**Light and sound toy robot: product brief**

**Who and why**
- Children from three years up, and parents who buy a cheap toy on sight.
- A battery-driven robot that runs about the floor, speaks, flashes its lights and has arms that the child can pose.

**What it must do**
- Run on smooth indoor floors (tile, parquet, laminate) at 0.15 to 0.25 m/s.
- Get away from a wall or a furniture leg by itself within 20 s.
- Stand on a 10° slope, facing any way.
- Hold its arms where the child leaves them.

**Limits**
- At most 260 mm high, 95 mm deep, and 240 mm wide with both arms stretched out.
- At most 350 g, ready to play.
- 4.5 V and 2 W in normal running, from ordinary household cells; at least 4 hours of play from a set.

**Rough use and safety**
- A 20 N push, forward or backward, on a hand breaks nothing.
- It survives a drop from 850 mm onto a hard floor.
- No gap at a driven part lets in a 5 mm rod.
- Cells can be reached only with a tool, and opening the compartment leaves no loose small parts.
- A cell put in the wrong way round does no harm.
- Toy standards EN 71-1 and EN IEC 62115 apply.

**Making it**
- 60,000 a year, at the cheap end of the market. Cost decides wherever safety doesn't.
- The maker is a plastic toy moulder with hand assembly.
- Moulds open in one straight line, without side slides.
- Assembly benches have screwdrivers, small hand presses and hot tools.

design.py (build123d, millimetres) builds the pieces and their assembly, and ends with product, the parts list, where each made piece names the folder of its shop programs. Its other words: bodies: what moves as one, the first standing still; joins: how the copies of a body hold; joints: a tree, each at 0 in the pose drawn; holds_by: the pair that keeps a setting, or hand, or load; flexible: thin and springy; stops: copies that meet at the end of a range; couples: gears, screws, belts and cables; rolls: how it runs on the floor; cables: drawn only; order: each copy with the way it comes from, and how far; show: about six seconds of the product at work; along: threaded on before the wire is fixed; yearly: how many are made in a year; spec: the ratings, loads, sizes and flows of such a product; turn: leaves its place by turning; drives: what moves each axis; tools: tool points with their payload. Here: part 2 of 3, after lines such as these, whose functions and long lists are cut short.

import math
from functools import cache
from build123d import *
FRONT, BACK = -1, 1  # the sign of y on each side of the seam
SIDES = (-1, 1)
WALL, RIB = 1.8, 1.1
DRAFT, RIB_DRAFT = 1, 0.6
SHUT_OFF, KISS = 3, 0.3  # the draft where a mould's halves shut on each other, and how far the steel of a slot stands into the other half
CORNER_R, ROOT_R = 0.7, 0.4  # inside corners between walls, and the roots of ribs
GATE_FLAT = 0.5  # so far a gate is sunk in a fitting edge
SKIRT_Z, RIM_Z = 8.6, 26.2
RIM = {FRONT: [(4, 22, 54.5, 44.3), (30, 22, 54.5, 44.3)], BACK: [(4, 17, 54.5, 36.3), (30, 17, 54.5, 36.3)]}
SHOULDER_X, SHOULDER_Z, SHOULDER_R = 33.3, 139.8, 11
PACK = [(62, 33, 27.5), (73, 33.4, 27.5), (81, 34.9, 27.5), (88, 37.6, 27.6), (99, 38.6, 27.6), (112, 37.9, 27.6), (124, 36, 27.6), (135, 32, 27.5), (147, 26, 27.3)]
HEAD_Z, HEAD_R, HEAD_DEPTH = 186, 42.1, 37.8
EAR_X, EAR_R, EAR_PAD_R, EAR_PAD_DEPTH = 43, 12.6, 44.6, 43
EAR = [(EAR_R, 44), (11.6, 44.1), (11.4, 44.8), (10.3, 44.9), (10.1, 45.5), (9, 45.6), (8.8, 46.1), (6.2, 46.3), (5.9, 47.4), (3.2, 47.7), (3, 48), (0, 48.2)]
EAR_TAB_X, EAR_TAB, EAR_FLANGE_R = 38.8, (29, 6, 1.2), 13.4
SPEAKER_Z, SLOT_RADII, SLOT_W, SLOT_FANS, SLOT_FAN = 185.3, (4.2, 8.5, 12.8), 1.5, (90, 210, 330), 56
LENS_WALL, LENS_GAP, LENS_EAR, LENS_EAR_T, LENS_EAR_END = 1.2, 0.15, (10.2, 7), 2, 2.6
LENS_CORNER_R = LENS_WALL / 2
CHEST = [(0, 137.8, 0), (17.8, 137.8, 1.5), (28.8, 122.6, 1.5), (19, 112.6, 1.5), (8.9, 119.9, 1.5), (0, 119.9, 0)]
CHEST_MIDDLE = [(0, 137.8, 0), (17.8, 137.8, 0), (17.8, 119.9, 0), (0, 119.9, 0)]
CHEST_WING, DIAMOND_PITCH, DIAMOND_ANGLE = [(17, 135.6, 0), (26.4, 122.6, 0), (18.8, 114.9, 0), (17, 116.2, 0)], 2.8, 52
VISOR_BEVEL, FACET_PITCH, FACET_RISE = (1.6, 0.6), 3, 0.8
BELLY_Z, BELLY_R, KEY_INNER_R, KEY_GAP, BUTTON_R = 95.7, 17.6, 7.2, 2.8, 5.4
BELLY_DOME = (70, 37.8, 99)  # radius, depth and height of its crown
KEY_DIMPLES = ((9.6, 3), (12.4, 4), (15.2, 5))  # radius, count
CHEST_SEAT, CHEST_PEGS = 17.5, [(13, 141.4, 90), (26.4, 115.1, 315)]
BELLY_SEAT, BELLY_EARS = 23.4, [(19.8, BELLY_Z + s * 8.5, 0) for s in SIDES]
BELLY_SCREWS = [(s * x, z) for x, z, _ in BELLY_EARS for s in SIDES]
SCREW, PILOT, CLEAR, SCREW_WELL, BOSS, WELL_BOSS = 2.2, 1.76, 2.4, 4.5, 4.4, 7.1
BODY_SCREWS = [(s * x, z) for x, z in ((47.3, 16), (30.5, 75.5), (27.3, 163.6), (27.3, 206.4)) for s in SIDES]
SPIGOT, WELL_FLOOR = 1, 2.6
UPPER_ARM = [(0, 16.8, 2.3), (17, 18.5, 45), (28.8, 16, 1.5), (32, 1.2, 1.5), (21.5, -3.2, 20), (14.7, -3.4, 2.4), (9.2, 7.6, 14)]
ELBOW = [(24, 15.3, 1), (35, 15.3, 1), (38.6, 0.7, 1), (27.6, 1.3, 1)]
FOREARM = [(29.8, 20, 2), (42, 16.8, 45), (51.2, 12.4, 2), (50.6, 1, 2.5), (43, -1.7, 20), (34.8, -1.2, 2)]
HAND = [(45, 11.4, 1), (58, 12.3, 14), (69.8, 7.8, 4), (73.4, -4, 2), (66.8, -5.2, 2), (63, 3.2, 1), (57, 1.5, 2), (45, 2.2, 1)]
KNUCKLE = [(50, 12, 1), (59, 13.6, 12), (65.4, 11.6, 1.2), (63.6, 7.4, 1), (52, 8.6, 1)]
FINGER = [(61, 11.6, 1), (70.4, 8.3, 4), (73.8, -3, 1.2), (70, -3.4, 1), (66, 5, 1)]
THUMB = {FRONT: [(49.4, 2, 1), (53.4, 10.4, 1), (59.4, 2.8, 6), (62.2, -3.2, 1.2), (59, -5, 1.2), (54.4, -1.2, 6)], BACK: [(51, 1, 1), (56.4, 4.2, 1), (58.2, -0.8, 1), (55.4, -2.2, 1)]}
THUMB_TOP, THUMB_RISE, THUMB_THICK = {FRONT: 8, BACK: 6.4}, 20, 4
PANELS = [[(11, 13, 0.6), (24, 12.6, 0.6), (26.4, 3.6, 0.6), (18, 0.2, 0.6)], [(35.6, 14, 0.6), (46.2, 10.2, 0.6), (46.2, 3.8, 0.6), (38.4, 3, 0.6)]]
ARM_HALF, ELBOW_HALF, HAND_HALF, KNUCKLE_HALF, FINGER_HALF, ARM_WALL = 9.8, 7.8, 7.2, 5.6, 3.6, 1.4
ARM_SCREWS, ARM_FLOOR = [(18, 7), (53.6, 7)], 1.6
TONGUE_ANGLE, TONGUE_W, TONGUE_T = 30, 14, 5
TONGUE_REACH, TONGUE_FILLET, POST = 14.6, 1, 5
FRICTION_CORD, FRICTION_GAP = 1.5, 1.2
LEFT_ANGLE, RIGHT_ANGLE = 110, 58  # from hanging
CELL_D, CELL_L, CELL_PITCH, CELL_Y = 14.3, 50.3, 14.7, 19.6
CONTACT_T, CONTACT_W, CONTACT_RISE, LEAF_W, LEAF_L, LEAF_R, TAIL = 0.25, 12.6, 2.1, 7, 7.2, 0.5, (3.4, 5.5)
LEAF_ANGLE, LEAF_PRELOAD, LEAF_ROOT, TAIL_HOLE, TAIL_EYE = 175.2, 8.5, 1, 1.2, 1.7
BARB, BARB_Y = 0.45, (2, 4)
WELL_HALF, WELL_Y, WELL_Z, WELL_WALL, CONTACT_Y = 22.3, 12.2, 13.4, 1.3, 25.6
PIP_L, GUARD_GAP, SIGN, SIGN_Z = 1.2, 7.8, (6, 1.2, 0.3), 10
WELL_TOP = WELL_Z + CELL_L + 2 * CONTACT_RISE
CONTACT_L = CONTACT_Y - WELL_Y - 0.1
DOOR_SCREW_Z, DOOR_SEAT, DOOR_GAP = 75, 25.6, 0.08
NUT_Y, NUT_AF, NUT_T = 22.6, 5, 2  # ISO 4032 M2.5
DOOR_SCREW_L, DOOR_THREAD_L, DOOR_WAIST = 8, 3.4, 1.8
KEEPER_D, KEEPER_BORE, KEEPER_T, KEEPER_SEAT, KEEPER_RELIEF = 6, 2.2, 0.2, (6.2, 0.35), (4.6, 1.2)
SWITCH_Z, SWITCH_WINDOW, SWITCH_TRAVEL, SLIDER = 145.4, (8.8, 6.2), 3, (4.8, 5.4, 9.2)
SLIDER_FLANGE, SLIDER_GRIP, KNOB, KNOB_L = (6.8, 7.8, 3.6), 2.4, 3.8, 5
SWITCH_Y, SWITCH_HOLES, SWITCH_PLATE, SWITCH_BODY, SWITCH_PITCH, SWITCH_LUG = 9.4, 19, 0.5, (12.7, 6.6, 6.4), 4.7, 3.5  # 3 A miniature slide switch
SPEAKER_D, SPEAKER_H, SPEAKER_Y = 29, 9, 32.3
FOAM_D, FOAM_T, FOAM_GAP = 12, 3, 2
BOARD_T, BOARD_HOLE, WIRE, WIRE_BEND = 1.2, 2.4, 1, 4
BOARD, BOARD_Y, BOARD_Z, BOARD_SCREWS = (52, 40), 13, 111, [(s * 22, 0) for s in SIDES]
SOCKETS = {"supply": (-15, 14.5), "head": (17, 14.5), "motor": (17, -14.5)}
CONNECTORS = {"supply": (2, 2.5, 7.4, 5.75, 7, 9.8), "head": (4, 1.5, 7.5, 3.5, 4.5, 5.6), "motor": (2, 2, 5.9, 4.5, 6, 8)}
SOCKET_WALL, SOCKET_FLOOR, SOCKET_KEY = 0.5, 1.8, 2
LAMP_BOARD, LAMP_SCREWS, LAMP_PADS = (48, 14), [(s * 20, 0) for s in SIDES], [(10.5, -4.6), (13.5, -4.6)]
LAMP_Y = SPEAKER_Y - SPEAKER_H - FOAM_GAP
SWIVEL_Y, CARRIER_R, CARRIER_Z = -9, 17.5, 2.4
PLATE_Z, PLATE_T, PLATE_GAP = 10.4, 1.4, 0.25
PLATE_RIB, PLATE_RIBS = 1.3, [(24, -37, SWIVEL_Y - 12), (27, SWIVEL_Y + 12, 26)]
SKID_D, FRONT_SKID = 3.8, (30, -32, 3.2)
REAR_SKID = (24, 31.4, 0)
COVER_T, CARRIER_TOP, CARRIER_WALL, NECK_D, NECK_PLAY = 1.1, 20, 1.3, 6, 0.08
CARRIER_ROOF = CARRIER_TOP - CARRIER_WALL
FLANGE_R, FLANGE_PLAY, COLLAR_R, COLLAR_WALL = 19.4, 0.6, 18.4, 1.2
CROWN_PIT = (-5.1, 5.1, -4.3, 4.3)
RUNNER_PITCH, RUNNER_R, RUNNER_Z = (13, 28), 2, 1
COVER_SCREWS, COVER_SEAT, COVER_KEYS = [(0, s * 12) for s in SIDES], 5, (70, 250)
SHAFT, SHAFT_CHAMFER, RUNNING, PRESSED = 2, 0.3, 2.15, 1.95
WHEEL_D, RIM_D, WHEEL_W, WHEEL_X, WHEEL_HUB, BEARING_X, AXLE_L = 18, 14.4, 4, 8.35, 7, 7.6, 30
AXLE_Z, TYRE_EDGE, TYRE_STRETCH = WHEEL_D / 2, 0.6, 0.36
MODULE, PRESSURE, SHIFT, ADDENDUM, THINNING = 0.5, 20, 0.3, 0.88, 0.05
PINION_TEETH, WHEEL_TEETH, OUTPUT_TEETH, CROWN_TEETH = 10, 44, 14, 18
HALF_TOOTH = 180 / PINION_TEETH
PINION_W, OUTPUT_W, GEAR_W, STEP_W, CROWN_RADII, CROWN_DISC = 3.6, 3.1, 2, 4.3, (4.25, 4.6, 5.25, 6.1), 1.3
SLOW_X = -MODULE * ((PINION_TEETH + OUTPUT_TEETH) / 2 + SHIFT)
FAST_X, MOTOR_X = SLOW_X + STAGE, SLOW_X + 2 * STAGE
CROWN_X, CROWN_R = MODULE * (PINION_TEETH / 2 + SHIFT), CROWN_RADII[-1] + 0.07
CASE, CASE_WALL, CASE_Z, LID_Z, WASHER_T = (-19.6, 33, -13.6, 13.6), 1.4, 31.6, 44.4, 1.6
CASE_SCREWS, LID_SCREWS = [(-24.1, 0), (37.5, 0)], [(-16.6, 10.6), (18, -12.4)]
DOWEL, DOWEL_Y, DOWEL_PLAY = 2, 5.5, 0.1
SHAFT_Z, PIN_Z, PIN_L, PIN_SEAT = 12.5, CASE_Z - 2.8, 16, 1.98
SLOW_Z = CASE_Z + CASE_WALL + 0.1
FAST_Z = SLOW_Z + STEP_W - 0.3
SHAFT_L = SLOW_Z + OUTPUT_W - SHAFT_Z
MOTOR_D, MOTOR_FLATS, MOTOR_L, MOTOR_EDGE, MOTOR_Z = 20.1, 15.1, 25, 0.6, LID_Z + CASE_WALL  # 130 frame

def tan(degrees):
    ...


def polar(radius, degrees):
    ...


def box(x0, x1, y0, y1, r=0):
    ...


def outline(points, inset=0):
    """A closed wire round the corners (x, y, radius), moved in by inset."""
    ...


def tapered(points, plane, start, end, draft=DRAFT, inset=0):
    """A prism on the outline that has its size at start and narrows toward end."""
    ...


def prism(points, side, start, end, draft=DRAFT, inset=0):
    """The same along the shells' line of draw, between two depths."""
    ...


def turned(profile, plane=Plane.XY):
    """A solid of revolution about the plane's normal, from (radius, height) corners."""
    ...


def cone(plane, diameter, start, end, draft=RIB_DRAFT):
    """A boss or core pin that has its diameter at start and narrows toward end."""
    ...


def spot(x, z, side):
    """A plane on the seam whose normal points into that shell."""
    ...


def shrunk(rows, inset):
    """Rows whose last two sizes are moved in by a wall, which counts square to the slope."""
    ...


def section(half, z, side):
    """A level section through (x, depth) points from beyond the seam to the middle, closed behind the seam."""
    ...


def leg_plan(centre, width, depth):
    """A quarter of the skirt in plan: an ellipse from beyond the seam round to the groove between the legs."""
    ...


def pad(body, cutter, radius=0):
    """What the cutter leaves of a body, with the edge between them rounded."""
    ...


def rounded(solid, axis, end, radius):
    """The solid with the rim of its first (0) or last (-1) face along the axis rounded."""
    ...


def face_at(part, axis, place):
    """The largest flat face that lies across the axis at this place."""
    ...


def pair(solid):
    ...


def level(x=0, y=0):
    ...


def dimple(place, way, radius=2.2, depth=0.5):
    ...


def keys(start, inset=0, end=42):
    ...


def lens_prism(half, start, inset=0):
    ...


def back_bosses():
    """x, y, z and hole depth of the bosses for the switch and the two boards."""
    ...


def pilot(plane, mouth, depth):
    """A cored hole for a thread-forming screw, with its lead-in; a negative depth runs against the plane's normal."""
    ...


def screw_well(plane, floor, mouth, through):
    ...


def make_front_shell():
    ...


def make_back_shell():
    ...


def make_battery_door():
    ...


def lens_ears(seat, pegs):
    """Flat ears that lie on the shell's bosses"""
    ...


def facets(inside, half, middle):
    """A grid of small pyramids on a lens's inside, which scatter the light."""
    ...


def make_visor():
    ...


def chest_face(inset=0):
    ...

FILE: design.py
def make_chest_lens():
    with BuildPart() as lens:
        add(pad(chest_face(), lens_prism(CHEST, CHEST_SEAT - LENS_EAR_T), 0.7))
        add(lens_ears(CHEST_SEAT, CHEST_PEGS))
        inside = chest_face(LENS_WALL + 0.3)
        corners = [(x, z, r and r + LENS_CORNER_R) for x, z, r in CHEST]
        add(pad(inside, lens_prism(corners, CHEST_SEAT - 3, LENS_WALL), LENS_CORNER_R), mode=Mode.SUBTRACT)
        add(facets(inside, CHEST_MIDDLE, CHEST_MIDDLE[2][1] + 1.5 * FACET_PITCH))
        # A diamond cut on each wing scatters the light
        wing = prism(CHEST_WING, FRONT, 15, 40, 0) - chest_face(0.3)
        for slant in (-DIAMOND_ANGLE, DIAMOND_ANGLE):
            cuts = [prism(box(-14, 14, k * DIAMOND_PITCH - 0.25, k * DIAMOND_PITCH + 0.25), FRONT, 14, 41, 0).rotate(Axis.Y, slant).translate((22, 0, CHEST[2][1])) for k in range(-3, 4)]
            add([copy for groove in (wing & Compound(cuts)).solids() for copy in pair(groove)], mode=Mode.SUBTRACT)
    return lens.part


def belly_face(inset=0):
    radius, depth, z = BELLY_DOME
    return Solid.make_sphere(radius - inset, Plane((0, radius - depth, z), x_dir=(0, 1, 0), z_dir=(0, 0, 1)))


def make_belly_lens():
    radius, depth, crown_z = BELLY_DOME
    start, axis = BELLY_SEAT - LENS_EAR_T, spot(0, BELLY_Z, FRONT)
    with BuildPart() as lens:
        add([pad(belly_face(), tube, 0.7) for tube in keys(start, -0.2)])
        add(turned([(0, start), (BUTTON_R + 0.15, start), (BUTTON_R - 0.1, depth), (BUTTON_R - 0.6, depth + 0.5), (3.9, depth + 0.5), (3.5, depth), (2, depth + 0.4), (0, depth + 0.5)], axis))
        # A web joins the keys behind the shell
        add(cone(axis, 2 * BELLY_R - 3, start, BELLY_SEAT, 0))
        web = face_at(lens, Axis.Y, -BELLY_SEAT)
        fillet([e for e in web.edges() if (e @ 0.5 - Vector(0, -BELLY_SEAT, BELLY_Z)).length < BELLY_R - 2], LENS_CORNER_R)
        add(lens_ears(BELLY_SEAT, BELLY_EARS))
        add([pad(belly_face(LENS_WALL + 0.3), tube, LENS_CORNER_R) for tube in keys(start - 1, LENS_WALL - 0.3)], mode=Mode.SUBTRACT)
        add(rounded(cone(axis, 2 * (BUTTON_R - LENS_WALL) + 0.3, start - 1, depth - LENS_WALL, DRAFT), Axis.Y, 0, LENS_CORNER_R), mode=Mode.SUBTRACT)
        dimples = []
        for ring, count in KEY_DIMPLES:
            margin = math.degrees(math.asin((KEY_GAP / 2 + 2.2) / ring))
            for angle in (90 * k + margin + (90 - 2 * margin) * n / (count - 1) for k in range(4) for n in range(count)):
                x, z = polar(ring, angle)
                way = Vector(x, -math.sqrt(radius**2 - x * x - (z + BELLY_Z - crown_z) ** 2), z + BELLY_Z - crown_z)
                dimples.append(dimple(way + Vector(0, radius - depth, crown_z), way, 1.2, 0.3))
        add(dimples, mode=Mode.SUBTRACT)
    return lens.part


def make_ear_lens():
    """A stepped dome about z, which points out of the head."""
    length, width, thick = EAR_TAB
    inner = [(0, 46.8), (4.6, 46.2), (5.2, 45), (8.2, 44.4), (11.2, 42.6), (EAR_R - LENS_WALL + 0.1, EAR_TAB_X)]
    with BuildPart() as lens:
        with BuildSketch(Plane.XY.offset(EAR_TAB_X)):
            RectangleRounded(width, length, 1)
            Circle(EAR_FLANGE_R)
            Circle(EAR_R - 0.5, mode=Mode.SUBTRACT)
        extrude(amount=thick)
        with BuildSketch(Plane.XZ):
            Polygon((EAR_R + 0.08, EAR_TAB_X), *EAR, *inner, align=None)
        revolve(axis=Axis.Z)
    return lens.part


def make_switch_slider():
    """A cap on the switch's knob, which its flange keeps behind the window; z points out of the neck."""
    (width, height, length), (wide, high, thick) = SLIDER, SLIDER_FLANGE
    with BuildPart() as cap:
        add(tapered(box(-width / 2, width / 2, -height / 2, height / 2, 0.5), Plane.XY, 0, length, RIB_DRAFT))
        add(tapered(box(-wide / 2, wide / 2, -high / 2, high / 2, 0.5), Plane.XY, 0, thick, RIB_DRAFT))
        add(tapered(box(-KNOB / 2, KNOB / 2, -KNOB / 2, KNOB / 2), Plane.XY, 0, SLIDER_GRIP, 0, 0.02), mode=Mode.SUBTRACT)
        add(tapered(box(-1, 1, -1.3, 1.3), Plane.XY, SLIDER_GRIP, length - 1.6), mode=Mode.SUBTRACT)
        with Locations(*[(x, 0, length) for x in (-0.8, 0.8)]):
            Cylinder(0.35, height + 1, rotation=(90, 0, 0), mode=Mode.SUBTRACT)
    return cap.part


# Arms. Each half lies on z = 0, the front above it.

def pillow(points, side, height, edge, inset=0, past=0):
    """Half a block with round edges."""
    steps = ((0, 0), (0.3, 0.04), (0.58, 0.14), (0.81, 0.34), (0.94, 0.62), (1, 1))
    top = height - inset
    return Solid.make_loft([Plane.XY.offset(-side * ((top + past) * h - past)) * outline(points, inset + max(edge - inset / 2, 0.4) * e) for h, e in steps])


def thumb_plane(side, drop=0):
    """The thumb's back, which rises toward its tip."""
    return Plane((52, 5, -side * (THUMB_TOP[side] - drop)), z_dir=(0.7 * tan(THUMB_RISE), -0.7 * tan(THUMB_RISE), side))


def under_thumb(side):
    """The gap between the two thumbs."""
    gap = tapered([(52.5, -0.5, 0), (58.6, 1.1, 0), (61.6, 1.6, 0), (64.4, -4, 0), (60.6, -7.4, 0), (53.6, -5, 0)], Plane.XY, side * 0.3, -side * 10, SHUT_OFF)
    return gap.split(thumb_plane(side, THUMB_THICK))


def tongue(start, end):
    """The arm's eye on the shoulder post"""
    with BuildPart() as eye:
        with BuildSketch(Plane.XY.offset(start)):
            Circle(TONGUE_W / 2)
            Rectangle(TONGUE_REACH, TONGUE_W, TONGUE_ANGLE, align=(Align.MIN, Align.CENTER))
            Circle(POST / 2 + 0.1, mode=Mode.SUBTRACT)
        extrude(amount=end - start)
    return eye.part


def tongue_notch():
    return tapered(box(9, TONGUE_REACH + 0.15, -TONGUE_W / 2 - 0.15, TONGUE_W / 2 + 0.15), Plane.XY, 0.3, -TONGUE_T / 2 - 0.1, 0).rotate(Axis.Z, TONGUE_ANGLE)


def arm_axis(x, y, side):
    return Plane((x, y, 0), z_dir=(0, 0, -side))


@cache
def arm_skin(side):
    with BuildPart() as arm:
        add(pillow(ELBOW, side, ELBOW_HALF, 2.8))
        add([pillow(UPPER_ARM, side, ARM_HALF, 3.4), pillow(FOREARM, side, ARM_HALF, 3.4)])
        add(pillow(HAND, side, HAND_HALF, 1.8))
        add(pillow(KNUCKLE, side, KNUCKLE_HALF, 1.2))
        add(pillow(FINGER, side, FINGER_HALF, 0.6))
        thumb = tapered(THUMB[side], Plane.XY, 0, -side * 15, 2).split(thumb_plane(side))
        add(thumb.fillet(0.6, thumb.faces().sort_by(Axis.Z)[0 if side == BACK else -1].edges()))
        if side == FRONT:
            add([tapered(panel, Plane.XY, ARM_HALF - 0.4, ARM_HALF + 1, -30) for panel in PANELS], mode=Mode.SUBTRACT)
    return arm.part


@cache
def arm_room(side):
    past = 0.3
    with BuildPart() as core:
        add(pillow(ELBOW, side, ELBOW_HALF, 2.8, ARM_WALL, past))
        add([pillow(points, side, ARM_HALF - 0.3, 3.4, ARM_WALL, past) for points in (UPPER_ARM, FOREARM)])
        add(pillow(HAND, side, HAND_HALF, 1.8, ARM_WALL, past))
        # Screw bosses
        add([cone(arm_axis(x, y, side), BOSS if side == FRONT else WELL_BOSS - 0.3, -1, 12, -RIB_DRAFT) for x, y in ARM_SCREWS], mode=Mode.SUBTRACT)
        if side == FRONT:
            add(tongue(-1, TONGUE_T / 2), mode=Mode.SUBTRACT)
            add(tapered(box(9, TONGUE_REACH, -TONGUE_W / 2, TONGUE_W / 2), Plane.XY, 1, 12, -RIB_DRAFT).rotate(Axis.Z, TONGUE_ANGLE), mode=Mode.SUBTRACT)
        else:
            add(tongue_notch())
    return core.part


def arm_holes(side):
    if side == FRONT:
        return [pilot(arm_axis(x, y, side), 0, 5.8) for x, y in ARM_SCREWS]
    return [screw_well(arm_axis(x, y, side), ARM_FLOOR, 13, 0) for x, y in ARM_SCREWS]


@cache
def arm_half(side):
    with BuildPart() as half:
        add(arm_skin(side))
        add(arm_room(side), mode=Mode.SUBTRACT)
        add(under_thumb(side), mode=Mode.SUBTRACT)
        if side == FRONT:
            add(tongue(-TONGUE_T / 2, TONGUE_T / 2))
            top = half.faces().filter_by(Plane.XY).filter_by_position(Axis.Z, TONGUE_T / 2 - 0.01, TONGUE_T / 2 + 0.01).sort_by(SortBy.AREA)[-1]
            fillet(top.edges().filter_by(GeomType.BSPLINE), TONGUE_FILLET)
        add(arm_holes(side), mode=Mode.SUBTRACT)
    return half.part


def make_left_arm_front():
    return arm_half(FRONT)


def make_left_arm_back():
    return arm_half(BACK)


def make_right_arm_front():
    with BuildPart() as half:
        add(arm_half(FRONT))
        mirror(about=Plane.XZ, mode=Mode.REPLACE)
    return half.part


def make_right_arm_back():
    with BuildPart() as half:
        add(arm_half(BACK))
        mirror(about=Plane.XZ, mode=Mode.REPLACE)
    return half.part


def shoulder(sign, angle):
    """Where an arm lies: x along it, z toward the front."""
    down, out = polar(1, angle)
    return Plane((sign * SHOULDER_X, 0, SHOULDER_Z), x_dir=(sign * out, 0, -down), z_dir=(0, -1, 0)).location


# The drive. Its carrier and gearbox stand at their height, about the swivel's axis.

def plate_edge():
    """The floor plate follows the inside of the skirt's rim"""
    halves = []
    for side in SIDES:
        half = leg_plan(*shrunk(RIM[side], WALL + PLATE_GAP)[0][1:])
        whole = section(half, 0, side)
        halves.append(Face(whole).split(Plane((0, 0, 0), z_dir=(0, side, 0))))
    return halves


def make_floor_plate():
    top = PLATE_Z + PLATE_T
    with BuildPart() as plate:
        add([Solid.extrude(half, (0, 0, PLATE_T)).translate((0, 0, PLATE_Z)) for half in plate_edge()])
        # A flat on its edge keeps the gate's stub off the shells
        split(bisect_by=Plane.YZ.offset(RIM[FRONT][0][2] - WALL - PLATE_GAP - GATE_FLAT), keep=Keep.BOTTOM)
        # The collar catches the carrier's flange when it is pulled; posts and dowels hold the gearbox over its middle
        add(cone(level(0, SWIVEL_Y), 2 * (COLLAR_R + COLLAR_WALL), top, CARRIER_ROOF - FLANGE_PLAY))
        for x, _ in CASE_SCREWS:
            add(cone(level(x, SWIVEL_Y), BOSS + 0.6, top, CASE_Z))
            with BuildPart(mode=Mode.PRIVATE) as gusset:
                for z, reach, thick in ((top, 10, RIB + 0.3), (CASE_Z, DOWEL_Y, RIB - 0.1)):
                    with BuildSketch(Plane((x, SWIVEL_Y, z))):
                        Rectangle(thick, 2 * reach)
                loft(ruled=True)
            add(gusset.part)
            r, tip = DOWEL / 2, CASE_Z + CASE_WALL
            add(turned([(0, top), (r + 0.7, top), (r + 0.5, CASE_Z), (r, CASE_Z), (r, tip - 0.3), (r - 0.3, tip), (0, tip)], level(x, SWIVEL_Y + DOWEL_Y)))
        for x, start, end in PLATE_RIBS:
            add(pair(tapered(box(x - PLATE_RIB / 2, x + PLATE_RIB / 2, start, end), Plane.XY, top, top + 2.8, RIB_DRAFT)))
        fillet(face_at(plate, Axis.Z, top).inner_wires().edges(), ROOT_R)
        add(cone(level(0, SWIVEL_Y), 2 * COLLAR_R, PLATE_Z - 0.1, CARRIER_ROOF), mode=Mode.SUBTRACT)
        add([pilot(level(x, SWIVEL_Y), CASE_Z, -8) for x, _ in CASE_SCREWS], mode=Mode.SUBTRACT)
        add([cone(level(x, SWIVEL_Y), 2.4, PLATE_Z, CASE_Z - 9.4) for x, _ in CASE_SCREWS], mode=Mode.SUBTRACT)
        # The rear skids slide on the floor; the front ones catch the toy when it tips
        for x, y, z in (FRONT_SKID, REAR_SKID):
            for sign in SIDES:
                with BuildSketch(Plane((sign * x, y, 0), x_dir=(1, 0, 0), z_dir=(0, -1, 0))):
                    with BuildLine():
                        tip = SKID_D / 2 - 0.1
                        Polyline((0, z), (0, PLATE_Z), (SKID_D / 2 + 1.2, PLATE_Z), (SKID_D / 2 + 0.1, SKIRT_Z), (tip, z + tip))
                        RadiusArc((tip, z + tip), (0, z), tip)
                    make_face()
                revolve(axis=Axis((sign * x, y, 0), (0, 0, 1)))
        # The rear skids stand as far back as the plate reaches, and their roots end at its edge
        with BuildSketch(Plane.XY.offset(PLATE_Z)):
            Rectangle(2 * RIM[BACK][0][2], RIM[BACK][0][3], align=(Align.CENTER, Align.MIN))
            add(plate_edge(), mode=Mode.SUBTRACT)
        extrude(amount=PLATE_Z, dir=(0, 0, -1), mode=Mode.SUBTRACT)
    return plate.part


def neck_radius(z):
    return NECK_D / 2 - (z - CARRIER_TOP) * tan(RIB_DRAFT)

def make_carrier():
    """A drum, open below, with the axle's bearings. When the toy is lifted it hangs on its flange before its hub meets the pinion."""
    foot, roof, end = CARRIER_Z + COVER_T, CARRIER_ROOF, CASE_Z - 0.4
    slope, inside = (roof - foot) * tan(RIB_DRAFT), CARRIER_R - CARRIER_WALL
    hub = SHAFT_Z + PINION_W + FLANGE_PLAY + 0.1
    with BuildPart() as drum:
        with BuildSketch(Plane.XZ) as wall:
            Polygon((CARRIER_R, foot), (CARRIER_R + slope, roof), (FLANGE_R, roof), (FLANGE_R - 0.02, CARRIER_TOP), (NECK_D / 2, CARRIER_TOP), (neck_radius(end), end - 0.4),
                    (neck_radius(end) - 0.4, end), (RUNNING / 2 + 0.35, end), (RUNNING / 2 + 0.12, end - 0.3), (RUNNING / 2, roof), (RUNNING / 2 + 0.015, hub + 0.3),
                    (RUNNING / 2 + 0.25, hub), (2.4, hub), (2.5, roof), (inside - slope, roof), (inside, foot), align=None)
            for x, radius in ((inside - slope, CORNER_R), (CARRIER_R + slope, ROOT_R), (2.5, ROOT_R)):
                fillet(wall.vertices().sort_by_distance((x, roof))[0], radius)
        revolve(axis=Axis.Z)
        # Two keys clock the cover
        add([tapered(box(inside - 1.6, inside + 0.4, -RIB / 2, RIB / 2), Plane.XY, foot + 0.2, roof, -RIB_DRAFT).rotate(Axis.Z, a) for a in COVER_KEYS])
        for sign in SIDES:
            add(tapered(box(sign * BEARING_X - 0.65, sign * BEARING_X + 0.65, -4.5, 4.5), Plane.XY, roof, AXLE_Z - SHAFT / 2 - 0.1, RIB_DRAFT))
        with BuildSketch(Plane.YZ), Locations((0, AXLE_Z - 2)):
            SlotCenterToCenter(4, RUNNING, rotation=90)
        extrude(amount=BEARING_X + 2, both=True, mode=Mode.SUBTRACT)
        add([cone(level(x, y), BOSS + 0.3, roof, COVER_SEAT + ARM_WALL) for x, y in COVER_SCREWS])
        add([pilot(level(x, y), COVER_SEAT + ARM_WALL, 11) for x, y in COVER_SCREWS], mode=Mode.SUBTRACT)
    return drum.part


def make_carrier_cover():
    """Shuts the drum and holds the axle in its slots. It fits either way round, and its pit takes the crown gear on either side"""
    top = CARRIER_Z + COVER_T
    with BuildPart() as cover:
        with BuildSketch(Plane.XY.offset(CARRIER_Z)):
            Circle(CARRIER_R)
            with Locations(*[(s * (WHEEL_X + WHEEL_W / 2 + 0.3), 0) for s in SIDES]):
                RectangleRounded(WHEEL_W + 0.8, 15.4, 0.5, mode=Mode.SUBTRACT)
        extrude(amount=COVER_T)
        with BuildSketch(Plane.XY.offset(top)):
            Circle(CARRIER_R - CARRIER_WALL - 0.1)
            Circle(CARRIER_R - CARRIER_WALL - 1.3, mode=Mode.SUBTRACT)
            Rectangle(17, 2 * CARRIER_R, mode=Mode.INTERSECT)
            Rectangle(2 * CARRIER_R, RIB + 0.3, COVER_KEYS[0], mode=Mode.SUBTRACT)
        extrude(amount=1.2)
        add([cone(level(x, y), WELL_BOSS, top, COVER_SEAT + ARM_WALL) for x, y in COVER_SCREWS])
        add([tapered(box(s * BEARING_X - RIB / 2, s * BEARING_X + RIB / 2, -3, 3), Plane.XY, top, AXLE_Z - SHAFT / 2 - 0.15, RIB_DRAFT) for s in SIDES])
        add(tapered(box(*CROWN_PIT, 0.4), Plane.XY, CARRIER_Z, CARRIER_Z - 1.2, 3, -COVER_T))
        add(tapered(box(*CROWN_PIT, 0.4), Plane.XY, top, CARRIER_Z - 0.1, 3), mode=Mode.SUBTRACT)
        # Four runners, ahead of the wheels and behind them, catch the toy before it can rock
        with Locations((0, 0, RUNNER_Z)), GridLocations(*RUNNER_PITCH, 2, 2):
            Sphere(RUNNER_R, arc_size2=0, align=(Align.CENTER, Align.CENTER, Align.MIN))
        add([screw_well(level(x, y), COVER_SEAT, CARRIER_Z - 1, COVER_SEAT + 2) for x, y in COVER_SCREWS], mode=Mode.SUBTRACT)
    return cover.part


def case_outline(inset=0):
    return outline(box(*CASE, 5), inset)


def make_gearbox_case():
    """The tray for the gears, with the bush for the carrier's neck and the drive shaft's upper bearing"""
    floor, foot = CASE_Z + CASE_WALL, CARRIER_TOP + WASHER_T
    with BuildPart() as case:
        add(tapered(box(*CASE, 5), Plane.XY, CASE_Z, LID_Z, RIB_DRAFT))
        add(rounded(tapered(box(*CASE, 5), Plane.XY, floor, LID_Z + 1, -RIB_DRAFT, CASE_WALL + 0.1), Axis.Z, 0, CORNER_R), mode=Mode.SUBTRACT)
        with BuildSketch(Plane.XY.offset(CASE_Z)):
            with Locations(*[(x - math.copysign(1.5, x), y) for x, y in CASE_SCREWS]):
                RectangleRounded(9.6, 16, 2)
            with Locations(*CASE_SCREWS):
                Circle(CLEAR / 2, mode=Mode.SUBTRACT)
            # A hole and a slot for the floor plate's dowels
            with Locations((CASE_SCREWS[0][0], DOWEL_Y)):
                Circle((DOWEL + DOWEL_PLAY) / 2, mode=Mode.SUBTRACT)
            with Locations((CASE_SCREWS[1][0], DOWEL_Y)):
                SlotOverall(DOWEL + 0.6, DOWEL + DOWEL_PLAY, mode=Mode.SUBTRACT)
        extrude(amount=CASE_WALL)
        add([cone(level(x, y), BOSS + 0.3, CASE_Z, LID_Z) for x, y in LID_SCREWS])
        add([cone(level(), NECK_D + 3.2, CASE_Z, foot, DRAFT), *(cone(level(x), BOSS, CASE_Z, PIN_Z - 1.1, DRAFT) for x in (SLOW_X, FAST_X))])
        add(cone(level(FAST_X), 4, floor, FAST_Z - 0.1))
        bush = [(NECK_D / 2 + 0.4, foot), *((neck_radius(z) + NECK_PLAY, z) for z in (foot + 0.35, CASE_Z)), (RUNNING / 2 + 0.25, CASE_Z), (RUNNING / 2, CASE_Z + 0.3), (RUNNING / 2, floor)]
        add(turned([(0, foot), *bush, (0, floor)]), mode=Mode.SUBTRACT)
        for x, mouth in ((SLOW_X, floor), (FAST_X, FAST_Z - 0.1)):
            seat = [(0, PIN_Z), (PIN_SEAT / 2, PIN_Z), (PIN_SEAT / 2, floor - 0.25), (SHAFT / 2 + 0.05, floor), (SHAFT / 2 + 0.1, mouth + 0.05), (0, mouth + 0.05)]
            add(turned(seat, level(x)), mode=Mode.SUBTRACT)
        add([pilot(level(x, y), LID_Z, -10) for x, y in LID_SCREWS], mode=Mode.SUBTRACT)
    return case.part


def motor_section(grow=0):
    with BuildSketch() as can:
        Circle(MOTOR_D / 2 + grow)
        Rectangle(2 * MOTOR_D, MOTOR_FLATS + 2 * grow, mode=Mode.INTERSECT)
    return can.wire()


def motor_prism(start, end, grow, more):
    return Solid.make_loft([Pos(MOTOR_X, 0, start) * motor_section(grow), Pos(MOTOR_X, 0, end) * motor_section(more)], ruled=True)


def make_gearbox_lid():
    """Carries the upper ends of the gear pins and the socket for a 130-size motor"""
    with BuildPart() as lid:
        with BuildSketch(Plane.XY.offset(LID_Z)):
            add(Face(case_outline()))
            with Locations(*LID_SCREWS):
                Circle(2.8)
            with Locations((MOTOR_X, 0)):
                add(Face(motor_section(CASE_WALL + CORNER_R + 0.2)))
        extrude(amount=CASE_WALL)
        add(motor_prism(MOTOR_Z, MOTOR_Z + 12, CASE_WALL, 1.25))
        fillet(face_at(lid, Axis.Z, MOTOR_Z).inner_wires().edges(), CORNER_R)
        add([rounded(motor_prism(MOTOR_Z, MOTOR_Z + 3, -0.03, -0.03), Axis.Z, 0, MOTOR_EDGE), motor_prism(MOTOR_Z + 3, MOTOR_Z + 12.5, 0.05, 0.2)], mode=Mode.SUBTRACT)
        add([cone(level(x), 3.9, LID_Z, z + STEP_W + GEAR_W + 0.15) for x, z in ((SLOW_X, SLOW_Z), (FAST_X, FAST_Z))])
        add([turned([(0, 30), (SHAFT / 2 + 0.11, 30), (SHAFT / 2 + 0.03, PIN_Z + PIN_L + 0.1), (0, PIN_Z + PIN_L + 0.1)], level(x)) for x in (SLOW_X, FAST_X)], mode=Mode.SUBTRACT)
        with BuildSketch(Plane.XY.offset(LID_Z)):
            with Locations(*LID_SCREWS):
                Circle(CLEAR / 2)
            with Locations((MOTOR_X, 0)):
                Circle(3.4)
        extrude(amount=CASE_WALL, mode=Mode.SUBTRACT)
    return lid.part


def half_tooth(teeth, shift, radius):
    """Half the angle that an involute tooth takes at this radius, in degrees."""
    def involute(angle):
        return math.tan(angle) - angle
    pitch, pressure = MODULE * teeth / 2, math.radians(PRESSURE)
    base, thick = pitch * math.cos(pressure), MODULE * (math.pi / 2 + 2 * shift * math.tan(pressure)) - THINNING
    return math.degrees(thick / (2 * pitch) + involute(pressure) - involute(math.acos(min(base / radius, 1))))


def gear_face(teeth, shift=0):
    """A spur gear with a tooth on +x."""
    pitch = MODULE * teeth / 2
    root, tip = pitch + MODULE * (shift - 1.2), pitch + MODULE * (shift + ADDENDUM)
    start = max(pitch * math.cos(math.radians(PRESSURE)), root + 0.1)
    flank = [(r, half_tooth(teeth, shift, r)) for r in (start, (start + tip) / 2, tip)]
    foot, edges = flank[0][1] + math.degrees(0.03 / root), []
    for k in range(teeth):
        turn = 360 * k / teeth
        rising, falling = [polar(r, turn - a) for r, a in flank], [polar(r, turn + a) for r, a in flank[::-1]]
        edges += [Edge.make_line(polar(root, turn - foot), rising[0]), Edge.make_three_point_arc(*rising), Edge.make_line(rising[-1], falling[0]),
                  Edge.make_three_point_arc(*falling), Edge.make_line(falling[-1], polar(root, turn + foot)), Edge.make_line(polar(root, turn + foot), polar(root, turn + 360 / teeth - foot))]
    return Face(Wire(edges))


def bore(diameter, length, start=0, land=None):
    """A bore with a lead-in at both ends; beyond its land it has draft."""
    r, end = diameter / 2, start + length
    upper = [(r, start + land), (r + (length - land) * tan(RIB_DRAFT), end - 0.3)] if land else [(r, end - 0.3)]
    return turned([(0, start), (r + 0.2, start), (r, start + 0.3), *upper, (r + 0.2, end), (0, end)])


def spur_gear(teeth, shift, width):
    with BuildPart() as gear:
        extrude(gear_face(teeth, shift), width, dir=(0, 0, 1))
        add(bore(PRESSED, width), mode=Mode.SUBTRACT)
    return gear.part


def make_pinion():
    return spur_gear(PINION_TEETH, SHIFT, PINION_W)


def make_output_gear():
    return spur_gear(OUTPUT_TEETH, 0, OUTPUT_W)


def make_compound_gear():
    """A pinion under a wheel; it runs free on its pin"""
    with BuildPart() as gear:
        extrude(gear_face(PINION_TEETH, SHIFT), STEP_W, dir=(0, 0, 1))
        extrude(gear_face(WHEEL_TEETH).rotate(Axis.Z, -HALF_TOOTH).translate((0, 0, STEP_W)), GEAR_W, dir=(0, 0, 1))
        add(bore(RUNNING, STEP_W + GEAR_W), mode=Mode.SUBTRACT)
    return gear.part


def crown_tooth():
    """A tooth on +x; z = 0 is the pinion's axis. At each radius it is the rack that would run with the pinion there."""
    root, tip, wires = -(CROWN_X + MODULE * 1.2), -(CROWN_X - MODULE * 0.8), []
    for radius in CROWN_RADII:
        rolling = radius * PINION_TEETH / CROWN_TEETH
        slope = math.tan(math.acos(min(MODULE * PINION_TEETH / 2 * math.cos(math.radians(PRESSURE)) / rolling, 0.99)))
        half = math.pi * rolling / PINION_TEETH - math.radians(half_tooth(PINION_TEETH, SHIFT, rolling)) * rolling - THINNING - 0.02
        top = min(tip, -rolling + (half - 0.12) / slope)
        foot = min(half + (-rolling - root) * slope, math.pi * radius / CROWN_TEETH - 0.1)
        wires.append(Wire.make_polygon([(radius, -foot, root - 0.05), (radius, foot, root - 0.05), (radius, half - (top + rolling) * slope, top), (radius, (top + rolling) * slope - half, top)]))
    return Solid.make_loft(wires, ruled=True), root


def make_crown_gear():
    """Pressed on the axle"""
    tooth, root = crown_tooth()
    end = 0.75 - BEARING_X
    with BuildPart() as crown:
        add(turned([(0, end), (2.1, end), (2.2, root - CROWN_DISC), (CROWN_R, root - CROWN_DISC), (CROWN_R, root), (0, root)]))
        add([tooth.rotate(Axis.Z, 360 * (k + 0.5) / CROWN_TEETH) for k in range(CROWN_TEETH)])
        add(bore(PRESSED, root - end, end), mode=Mode.SUBTRACT)
    return crown.part


def make_driven_wheel():
    """A dished wheel with a flange for the tyre; one is pressed on each end of the axle"""
    r = RIM_D / 2
    with BuildPart() as part:
        with BuildSketch(Plane.XZ):
            Polygon((0, 0), (2.2, 0), (2.3, 0.3), (r - 0.3, 0.3), (r, 0.6), (r, WHEEL_W - 0.6), (r + 0.55, WHEEL_W - 0.6), (r + 0.6, WHEEL_W + 0.3), (r - 1.2, WHEEL_W + 0.3), (r - 1.3, 1.6),
                    (2.2, 1.6), (2.1, WHEEL_HUB), (0, WHEEL_HUB), align=None)
        revolve(axis=Axis.Z)
        add(bore(PRESSED, WHEEL_HUB, land=3.5), mode=Mode.SUBTRACT)
    return part.part


def make_tyre():
    inside = (RIM_D - TYRE_STRETCH) / 2
    with BuildPart() as tyre:
        with BuildSketch(Plane.XZ) as tread:
            Polygon((inside, 0.4), (WHEEL_D / 2, 0.4), (WHEEL_D / 2, WHEEL_W - 0.6), (inside, WHEEL_W - 0.6), align=None)
            fillet(tread.vertices().group_by(Axis.X)[-1], TYRE_EDGE)
        revolve(axis=Axis.Z)
    return tyre.part


def steel_shaft(length):
    """Knurled where gears and wheels are pressed on"""
    with BuildPart() as shaft:
        Cylinder(SHAFT / 2, length, align=(Align.CENTER, Align.CENTER, Align.MIN))
        chamfer(shaft.edges().filter_by(GeomType.CIRCLE), SHAFT_CHAMFER)
    return shaft.part


def make_drive_shaft():
    return steel_shaft(SHAFT_L)


def make_axle():
    return steel_shaft(AXLE_L)


# Contacts lie on z = 0 with y toward the door; each leaf is folded back and presses on a cell.

def leaf(x):
    centre = Vector(CONTACT_L, CONTACT_T + LEAF_R)
    inner, outer = ([centre + Vector(*polar(r, a - 90)) for a in (0, LEAF_ANGLE / 2, LEAF_ANGLE)] for r in (LEAF_R, LEAF_R + CONTACT_T))
    reach = Vector(*polar(LEAF_L, LEAF_ANGLE))
    root = Vector(-LEAF_ROOT - 0.5, 0)
    with BuildPart() as spring:
        with BuildSketch(Plane.YZ.offset(x)):
            with BuildLine():
                ThreePointArc(*inner)
                ThreePointArc(*outer)
                Polyline(inner[2], inner[2] + reach, outer[2] + reach, outer[2])
                Polyline(inner[0], inner[0] + root, outer[0] + root, outer[0])
            make_face()
        extrude(amount=LEAF_W / 2, both=True)
    return spring.part


def contact(cells):
    """A barb on each edge bites into the well's slot."""
    half = CONTACT_W / 2 + (len(cells) - 1) * CELL_PITCH / 2
    with BuildPart() as strip:
        with BuildSketch():
            add(Face(outline(box(-half, half, 0, CONTACT_L - LEAF_ROOT, 0.5))))
            for s in SIDES:
                add(Face(outline([(s * half, BARB_Y[0], 0), (s * (half + BARB), BARB_Y[1], 0), (s * half, BARB_Y[1], 0)])))
            if len(cells) == 1:
                add(Face(outline(box(-TAIL[0] / 2, TAIL[0] / 2, -TAIL[1], 1, 0.5))))
                with Locations((0, TAIL_EYE - TAIL[1])):
                    Circle(TAIL_HOLE / 2, mode=Mode.SUBTRACT)
        extrude(amount=CONTACT_T)
        add([leaf(x) for x in cells])
    return strip.part


def make_bridge_contact():
    return contact([s * CELL_PITCH / 2 for s in SIDES])


def make_terminal_contact():
    return contact([0])


def board(size, screws):
    with BuildPart() as plate:
        with BuildSketch():
            RectangleRounded(*size, 2)
            with Locations(*screws):
                Circle(BOARD_HOLE / 2, mode=Mode.SUBTRACT)
        extrude(amount=BOARD_T)
    return plate.part


def make_sound_board():
    return board(BOARD, BOARD_SCREWS)


def make_lamp_board():
    return board(LAMP_BOARD, LAMP_SCREWS)


# Bought parts

def make_motor():
    """130 frame: the shaft points to -z from the face at z = 0."""
    with BuildPart() as motor:
        extrude(Face(motor_section()), MOTOR_L, dir=(0, 0, 1))
        fillet(motor.edges().group_by(Axis.Z)[0], MOTOR_EDGE)
        add([cone(level(), 6.15, 0, -1.7, 0), cone(level(), 10, MOTOR_L, MOTOR_L + 2.3, 0)])
        with Locations((0, MOTOR_FLATS / 2 + 0.7, MOTOR_L - 2.4)):
            Box(8.5, 1.4, 4.8)
        with Locations(*[(s * 3.2, MOTOR_FLATS / 2 + 2.2, MOTOR_L - 2.4) for s in SIDES]):
            Box(0.3, 1.8, 1.8)
        add(cone(level(), SHAFT + 0.06, -2, MOTOR_L + 3, 0), mode=Mode.SUBTRACT)
    return motor.part


def make_motor_shaft():
    return turned([(0, -10), (0.8, -10), (1, -9.8), (1, 28), (0, 28)])


def make_tapping_screw(length):
    with BuildPart() as screw:
        add(turned([(0, -length), (0.2, -length), (SCREW / 2, 1.76 - length), (SCREW / 2, 0), (2.1, 0), (2.1, 1.06), (1.4, 1.83), (0, 1.83)]))
        add([tapered(box(-a, a, -b, b), Plane.XY, 1.9, 0.7, 8) for a, b in ((1.2, 0.3), (0.3, 1.2))], mode=Mode.SUBTRACT)
    return screw.part


def make_door_screw():
    """A captive screw: an ISO 7045 head, a waist, and M2.5 thread at the tip."""
    tip, waist = -DOOR_SCREW_L, DOOR_WAIST / 2
    with BuildPart() as screw:
        add(turned([(0, tip), (0.95, tip), (1.25, tip + 0.3), (1.25, tip + DOOR_THREAD_L), (waist, tip + DOOR_THREAD_L), (waist, 0), (2.5, 0), (2.5, 0.94), (2.1, 1.65), (1.45, 2.1), (0, 2.1)]))
        add([tapered(box(-a, a, -b, b), Plane.XY, 2.2, 0.8, 8) for a, b in ((1.4, 0.35), (0.35, 1.4))], mode=Mode.SUBTRACT)
    return screw.part


def make_door_nut():
    with BuildPart() as nut:
        with BuildSketch():
            RegularPolygon(NUT_AF / 2, 6, major_radius=False)
            Circle(1.25, mode=Mode.SUBTRACT)
        extrude(amount=NUT_T)
    return nut.part


def make_gear_pin():
    return turned([(0, 0), (0.8, 0), (1, 0.2), (1, PIN_L - 0.2), (0.8, PIN_L), (0, PIN_L)])


def make_thrust_washer():
    return turned([(3.2, 0), (6, 0), (6, WASHER_T), (3.2, WASHER_T)])


def make_friction_ring():
    return Solid.make_torus((POST + FRICTION_CORD) / 2, FRICTION_CORD / 2)


def make_keeper_ring():
    """A push-on washer: its four teeth spring over the door screw's thread and lock behind it, so that the screw stays in the door"""
    rim, root, tip, rise = KEEPER_D / 2, 2.1, KEEPER_BORE / 2, 0.45
    with BuildPart() as washer:
        add(turned([(rim, 0), (root, 0), (tip, -rise), (tip, KEEPER_T - rise), (root, KEEPER_T), (rim, KEEPER_T)]))
        with PolarLocations(0, 2, angular_range=180):
            Box(2 * root - 0.1, 0.4, 2, mode=Mode.SUBTRACT)
    return washer.part


def make_foam_pad():
    """Presses the speaker onto its rests"""
    return cone(level(), FOAM_D, 0, FOAM_T, 0)


def make_cell():
    r, can = CELL_D / 2, CELL_L - PIP_L
    return turned([(0, 0), (r - 0.4, 0), (r, 0.5), (r, can - 0.5), (r - 0.4, can), (2.55, can), (2.55, CELL_L), (0, CELL_L)])


def make_speaker():
    """The cone faces +z from z = 0; its terminal strip lies toward +y."""
    r = SPEAKER_D / 2
    with BuildPart() as speaker:
        add(turned([(0, -SPEAKER_H), (8.5, -SPEAKER_H), (8.5, -4.6), (r - 1.5, -2.4), (r, -2.4), (r, 0), (r - 1.3, 0), (r - 1.6, -0.8), (5, -2.6), (3, -1.7), (0, -1.3)]))
        with Locations((0, 11, -3.6)):
            Box(9, 3.4, 2)
    return speaker.part


def make_switch():
    with BuildPart() as switch:
        with BuildSketch(Plane.XY.offset(-SWITCH_PLATE)):
            SlotOverall(SWITCH_HOLES + 4.8, SWITCH_BODY[1])
            with Locations(*[(s * SWITCH_HOLES / 2, 0) for s in SIDES]):
                Circle(CLEAR / 2, mode=Mode.SUBTRACT)
        extrude(amount=SWITCH_PLATE)
        with Locations((0, 0, -SWITCH_PLATE)):
            Box(*SWITCH_BODY, align=(Align.CENTER, Align.CENTER, Align.MAX))
        with Locations(*[(k * SWITCH_PITCH, 0, -SWITCH_PLATE - SWITCH_BODY[2]) for k in (-1, 0, 1)]):
            Box(0.8, 2, SWITCH_LUG, align=(Align.CENTER, Align.CENTER, Align.MAX))
        with Locations((0, 0, -1)):
            Box(KNOB + SWITCH_TRAVEL, KNOB + 0.1, 2, mode=Mode.SUBTRACT)
    return switch.part


def make_switch_knob():
    with BuildPart() as knob:
        with Locations((0, 0, -1.95)):
            Box(KNOB, KNOB, KNOB_L + 1.95, align=(Align.CENTER, Align.CENTER, Align.MIN))
    return knob.part


def jst_socket(name):
    """A top-entry header, with the slot that keys its plug."""
    _, _, width, depth, height, _ = CONNECTORS[name]
    with BuildPart() as socket:
        with BuildSketch():
            Rectangle(width, depth)
        extrude(amount=height)
        with BuildSketch(Plane.XY.offset(SOCKET_FLOOR)):
            Rectangle(width - 2 * SOCKET_WALL, depth - 2 * SOCKET_WALL)
            Rectangle(SOCKET_KEY, depth, align=(Align.CENTER, Align.MIN))
        extrude(amount=height, mode=Mode.SUBTRACT)
    return socket.part


def jst_plug(name):
    """A crimp housing, with its key and the collar by which it is held."""
    _, _, width, depth, height, plugged = CONNECTORS[name]
    with BuildPart() as plug:
        with BuildSketch(Plane.XY.offset(SOCKET_FLOOR)):
            Rectangle(width - 2 * SOCKET_WALL + 0.02, depth - 2 * SOCKET_WALL + 0.02)
            Rectangle(SOCKET_KEY - 0.2, depth / 2 - 0.05, align=(Align.CENTER, Align.MIN))
        extrude(amount=height - SOCKET_FLOOR)
        with BuildSketch(Plane.XY.offset(height)):
            Rectangle(width - 0.1, depth)
        extrude(amount=plugged - height)
    return plug.part


def make_socket():
    return jst_socket("motor")  # JST B2B-PH-K


def make_plug():
    return jst_plug("motor")  # JST PHR-2


def make_supply_socket():
    return jst_socket("supply")  # JST B2B-XH-A


def make_supply_plug():
    return jst_plug("supply")  # JST XHP-2


def make_head_socket():
    return jst_socket("head")  # JST B4B-ZR


def make_head_plug():
    return jst_plug("head")  # JST ZHR-4


# Places

def facing(x, y, z, side):
    """At a point, with z toward that side's outside and x to the right."""
    return Plane((x, y, z), x_dir=(1, 0, 0), z_dir=(0, side, 0)).location


def upright(x, z, turn=0):
    """On a vertical shaft, x from the swivel's axis."""
    return Location((x, SWIVEL_Y, z), (0, 0, turn))


def on_axle(x, sign):
    return Plane((x, SWIVEL_Y, AXLE_Z), x_dir=(0, 0, 1), z_dir=(sign, 0, 0)).location


def on_wall(x, top):
    """A contact on the well's lower or upper wall."""
    return Location((x, WELL_Y + 0.1, WELL_TOP if top else WELL_Z), (0, 180 * top, 0))


def on_board(name):
    x, z = SOCKETS[name]
    return facing(x, BOARD_Y - BOARD_T, BOARD_Z + z, FRONT)


CELL_Z = WELL_Z + CONTACT_RISE
SWITCH_OFF = -SWITCH_TRAVEL / 2
LEFT, RIGHT = shoulder(1, LEFT_ANGLE), shoulder(-1, RIGHT_ANGLE)
CLAW = (71, 0, 0)

if __name__ == "__main__":
    long_screw, short_screw = make_tapping_screw(8), make_tapping_screw(6.5)
    ear, pinion, compound, tyre, pin, cell = make_ear_lens(), make_pinion(), make_compound_gear(), make_tyre(), make_gear_pin(), make_cell()
    wheel, bridge, terminal, ring = make_driven_wheel(), make_bridge_contact(), make_terminal_contact(), make_friction_ring()
    assembly = Compound(children=[
        Location() * make_front_shell(),  # Front shell-1
        Location() * make_back_shell(),  # Back shell-1
        Location() * make_battery_door(),  # Battery door-1
        Location() * make_visor(),  # Visor-1
        Location() * make_chest_lens(),  # Chest lens-1
        Location() * make_belly_lens(),  # Belly lens-1
        *[facing(x, LENS_EAR_T - BELLY_SEAT, z, BACK) * short_screw for x, z in BELLY_SCREWS],  # Lens screw
        *[Location((0, 0, HEAD_Z), (0, 90 * s, 90)) * ear for s in SIDES],  # Ear lens
        LEFT * make_left_arm_front(),  # Left arm front-1
        LEFT * make_left_arm_back(),  # Left arm back-1
        RIGHT * make_right_arm_front(),  # Right arm front-1
        RIGHT * make_right_arm_back(),  # Right arm back-1
        *[arm * Location((x, s * y, -ARM_FLOOR), (180, 0, 0)) * short_screw for arm, s in ((LEFT, 1), (RIGHT, -1)) for x, y in ARM_SCREWS],  # Arm screw
        *[facing(s * SHOULDER_X, (TONGUE_T + FRICTION_GAP) / 2, SHOULDER_Z, BACK) * ring for s in (1, -1)],  # Friction ring
        *[facing(x, WELL_FLOOR, z, BACK) * long_screw for x, z in BODY_SCREWS],  # Body screw
        *[facing(s * SHOULDER_X, TONGUE_T / 2 + FRICTION_GAP + WALL, SHOULDER_Z, BACK) * long_screw for s in SIDES],  # Body screw
        Location() * make_floor_plate(),  # Floor plate-1
        upright(0, 0) * make_carrier(),  # Carrier-1
        upright(0, 0) * make_carrier_cover(),  # Carrier cover-1
        *[Location((x, SWIVEL_Y + y, COVER_SEAT), (180, 0, 0)) * short_screw for x, y in COVER_SCREWS],  # Cover screw
        on_axle(-AXLE_L / 2, 1) * make_axle(),  # Axle-1
        on_axle(0, 1) * make_crown_gear(),  # Crown gear-1
        *[on_axle(s * WHEEL_X, s) * wheel for s in SIDES],  # Driven wheel
        *[on_axle(s * WHEEL_X, s) * tyre for s in SIDES],  # Tyre
        upright(0, CARRIER_TOP) * make_thrust_washer(),  # Thrust washer-1
        upright(0, SHAFT_Z) * make_drive_shaft(),  # Drive shaft-1
        upright(0, SHAFT_Z) * pinion,  # Pinion-1
        upright(0, SLOW_Z) * make_output_gear(),  # Output gear-1
        upright(0, 0) * make_gearbox_case(),  # Gearbox case-1
        upright(0, 0) * make_gearbox_lid(),  # Gearbox lid-1
        *[upright(x, PIN_Z) * pin for x in (SLOW_X, FAST_X)],  # Gear pin
        *[upright(x, z, HALF_TOOTH) * compound for x, z in ((SLOW_X, SLOW_Z), (FAST_X, FAST_Z))],  # Compound gear
        upright(MOTOR_X, LID_Z - PINION_W - 0.5, HALF_TOOTH) * pinion,  # Pinion-2
        upright(MOTOR_X, MOTOR_Z) * make_motor(),  # Motor-1
        upright(MOTOR_X, MOTOR_Z) * make_motor_shaft(),  # Motor shaft-1
        *[Location((x, SWIVEL_Y + y, MOTOR_Z)) * short_screw for x, y in LID_SCREWS],  # Lid screw
        *[Location((x, SWIVEL_Y + y, CASE_Z + CASE_WALL)) * short_screw for x, y in CASE_SCREWS],  # Gearbox screw
        on_wall(-CELL_PITCH / 2, False) * bridge,  # Bridge contact-1
        on_wall(CELL_PITCH / 2, True) * bridge,  # Bridge contact-2
        on_wall(-CELL_PITCH, True) * terminal,  # Terminal contact-1
        on_wall(CELL_PITCH, False) * terminal,  # Terminal contact-2
        *[Location((k * CELL_PITCH, CELL_Y, CELL_Z if k else CELL_Z + CELL_L), (0 if k else 180, 0, 0)) * cell for k in (-1, 0, 1)],  # Cell
        facing(0, NUT_Y - NUT_T, DOOR_SCREW_Z, BACK) * make_door_nut(),  # Door nut-1
        facing(0, PACK[1][2], DOOR_SCREW_Z, BACK) * make_door_screw(),  # Door screw-1
        facing(0, DOOR_SEAT - KEEPER_SEAT[1], DOOR_SCREW_Z, BACK) * make_keeper_ring(),  # Keeper ring-1
        facing(0, SWITCH_Y, SWITCH_Z, BACK) * make_switch(),  # Switch-1
        facing(SWITCH_OFF, SWITCH_Y, SWITCH_Z, BACK) * make_switch_knob(),  # Switch knob-1
        facing(SWITCH_OFF, SWITCH_Y + KNOB_L - SLIDER_GRIP, SWITCH_Z, BACK) * make_switch_slider(),  # Switch slider-1
        *[facing(s * SWITCH_HOLES / 2, SWITCH_Y - SWITCH_PLATE, SWITCH_Z, FRONT) * short_screw for s in SIDES],  # Switch screw
        facing(0, SPEAKER_Y, SPEAKER_Z, BACK) * make_speaker(),  # Speaker-1
        facing(0, LAMP_Y, SPEAKER_Z, BACK) * make_foam_pad(),  # Foam pad-1
        facing(0, LAMP_Y, SPEAKER_Z, FRONT) * make_lamp_board(),  # Lamp board-1
        facing(0, BOARD_Y, BOARD_Z, FRONT) * make_sound_board(),  # Sound board-1
        *[facing(x, y - BOARD_T, z, FRONT) * short_screw for x, y, z, _ in back_bosses()[2:]],  # Board screw
        on_board("motor") * make_socket(),  # Socket-1
        on_board("motor") * make_plug(),  # Plug-1
        on_board("supply") * make_supply_socket(),  # Supply socket-1
        on_board("supply") * make_supply_plug(),  # Supply plug-1
        on_board("head") * make_head_socket(),  # Head socket-1
        on_board("head") * make_head_plug(),  # Head plug-1
    ])


def numbered(name, count):
    return [f"{name}-{k + 1}" for k in range(count)]


def made(name, material, finish, **more):
    return {name: {"folder": name.lower().replace(" ", "_"), "material": material, "finish": finish, **more}}


def wire(colour, *corners):
    """A lead of 26 AWG stranded wire, straight between these corners of the body and bent round each."""
    spots = [Vector(p) for p in corners]
    ways = [(b - a).normalized() for a, b in zip(spots, spots[1:])]
    points = [(spots[0], ways[0])]
    for corner, come, go in zip(spots[1:], ways, ways[1:]):
        reach = WIRE_BEND * tan(come.get_angle(go) / 2)
        points += [(corner - come * reach, come), (corner + go * reach, go)]
    points.append((spots[-1], ways[-1]))
    return {"d": WIRE, "finish": f"{colour} plastic", "through": [["body", [round(v, 2) for v in p], [round(v, 3) for v in way]] for p, way in points]}


def from_plug(name, pin):
    """Where a lead leaves its plug, and its first corner straight out from there."""
    (x, z), (poles, pitch, *_, plugged) = SOCKETS[name], CONNECTORS[name]
    return [(x + (pin - (poles + 1) / 2) * pitch, BOARD_Y - BOARD_T - plugged - reach, BOARD_Z + z) for reach in (0, 6)]


WHITE, RED, BLUE = "#f4f1ee plastic", "#d8141c clear plastic", "#1238c8 clear plastic"
MOTOR = "130-size brushed DC motor 1.5 to 4.5 V, 8700 rpm and 2.9 mNm stall at 3 V, knurled shaft"
SWITCH = "miniature slide switch, SPDT with ears and solder lugs, 28 V DC 3 A"
MOTOR_TAG = MOTOR_Z + MOTOR_L - 2.4
TAG_Y = SWIVEL_Y + MOTOR_FLATS / 2 + 2.9
SWITCH_PIN_Y, TAIL_Y = SWITCH_Y - SWITCH_PLATE - SWITCH_BODY[2] - SWITCH_LUG + 0.2, WELL_Y + 1.7 - TAIL[1]
SPEAKER_TAG = (SPEAKER_Y - 4.6, SPEAKER_Z - 11.4)
UP, DOWN, FORE, AFT = [0, 0, 1], [0, 0, -1], [0, -1, 0], [0, 1, 0]
ARM_PIECES = {hand: [f"{hand} arm front-1", f"{hand} arm back-1", *numbered("Arm screw", 4)[k:k + 2]] for hand, k in (("Left", 0), ("Right", 2))}
PLUGS = {"Plug-1": "Socket-1", "Supply plug-1": "Supply socket-1", "Head plug-1": "Head socket-1"}


def put(copies, way=None, travel=30):
    step = {"put": [copies] if isinstance(copies, str) else copies}
    return {**step, "from": way, "travel": travel} if way else step


product = {
    "name": "Light and sound toy robot",
    "yearly": 60000,
    "pieces": {
        **made("Front shell", "ABS", WHITE, set=True),
        **made("Back shell", "ABS", WHITE, set=True),
        **{k: v for name in ("Battery door", "Left arm front", "Left arm back", "Right arm front", "Right arm back", "Floor plate", "Carrier", "Carrier cover")
           for k, v in made(name, "ABS", WHITE).items()},
        **made("Visor", "ABS", RED),
        **made("Belly lens", "ABS", RED),
        **made("Chest lens", "ABS", BLUE),
        **made("Ear lens", "ABS", BLUE),
        **made("Switch slider", "ABS", "#d8141c plastic"),
        **made("Gearbox case", "acetal (POM)", "black plastic"),
        **made("Gearbox lid", "ABS", "black plastic"),
        **made("Pinion", "acetal (POM)", "white plastic"),
        **made("Compound gear", "acetal (POM)", "#e6d27a plastic"),
        **made("Output gear", "acetal (POM)", "white plastic"),
        **made("Crown gear", "acetal (POM)", "#e6d27a plastic"),
        **made("Driven wheel", "PP", "black plastic"),
        **made("Tyre", "TPE", "black rubber"),
        **made("Drive shaft", "cold-heading steel C10C", "nickel"),
        **made("Axle", "cold-heading steel C10C", "nickel"),

        **made("Bridge contact", "phosphor bronze", "nickel", flexible=True),
        **made("Terminal contact", "phosphor bronze", "nickel", flexible=True),
        **made("Sound board", "FR4", "green"),
        **made("Lamp board", "FR4", "green"),
        "Motor": {"bought": MOTOR, "finish": "zinc steel", "material": "steel", "grams": 16},
        "Motor shaft": {"bought": MOTOR, "finish": "steel", "material": "steel", "grams": 0.9},
        "Switch": {"bought": SWITCH, "finish": "nickel", "material": "steel", "grams": 1},
        "Switch knob": {"bought": SWITCH, "finish": "black plastic", "material": "PA6", "grams": 0.1},
        "Speaker": {"bought": "loudspeaker 29 mm, 8 ohm 0.5 W", "finish": "zinc steel", "material": "steel", "grams": 8},
        "Socket": {"bought": "JST B2B-PH-K socket, 2 poles, 2 A", "finish": "white plastic", "material": "PA6", "grams": 0.15},
        "Plug": {"bought": "JST PHR-2 plug, 2 poles, 2 A", "finish": "white plastic", "material": "PA6", "grams": 0.1},
        "Supply socket": {"bought": "JST B2B-XH-A socket, 2 poles, 3 A", "finish": "white plastic", "material": "PA6", "grams": 0.25},
        "Supply plug": {"bought": "JST XHP-2 plug, 2 poles, 3 A", "finish": "white plastic", "material": "PA6", "grams": 0.2},
        "Head socket": {"bought": "JST B4B-ZR socket, 4 poles, 1 A", "finish": "white plastic", "material": "PA6", "grams": 0.12},
        "Head plug": {"bought": "JST ZHR-4 plug, 4 poles, 1 A", "finish": "white plastic", "material": "PA6", "grams": 0.1},
        "Cell": {"bought": "CELL AA", "grams": 23},
        "Gear pin": {"bought": "ISO2338 2x16"},
        "Thrust washer": {"bought": "NYLON M6"},
        "Friction ring": {"bought": "ORING 5x1.5"},
        "Door screw": {"bought": "captive pan head screw M2.5x8, cross recess, waisted shank", "finish": "zinc steel", "material": "steel", "grams": 0.45,
                       "threads": [{"male": True, "d": 2.5, "pitch": 0.45, "from": [0, 0, DOOR_THREAD_L - DOOR_SCREW_L], "to": [0, 0, -DOOR_SCREW_L]}]},
        "Keeper ring": {"bought": "push-on retaining washer for M2.5, spring steel", "finish": "zinc steel", "material": "spring steel", "grams": 0.04, "flexible": True},
        "Foam pad": {"bought": "self-adhesive foam disc 12 x 3", "finish": "black rubber", "material": "foam", "grams": 0.02},
        "Door nut": {"bought": "ISO4032 M2.5"},
        "Body screw": {"bought": "TAPPING 2.2x8"},
        **{name: {"bought": "TAPPING 2.2x6.5"} for name in ("Arm screw", "Lens screw", "Cover screw", "Lid screw", "Gearbox screw", "Switch screw", "Board screw")},
    },
    "bodies": {
        "body": [],
        "left arm": ARM_PIECES["Left"],
        "right arm": ARM_PIECES["Right"],
        "carrier": ["Carrier-1", "Carrier cover-1", *numbered("Cover screw", 2)],
        "axle": ["Axle-1", "Crown gear-1", *numbered("Driven wheel", 2), *numbered("Tyre", 2)],
        "drive shaft": ["Drive shaft-1", "Pinion-1", "Output gear-1"],
        "slow gear": ["Compound gear-1"],
        "fast gear": ["Compound gear-2"],
        "rotor": ["Motor shaft-1", "Pinion-2"],
        "slider": ["Switch knob-1", "Switch slider-1"],
    },
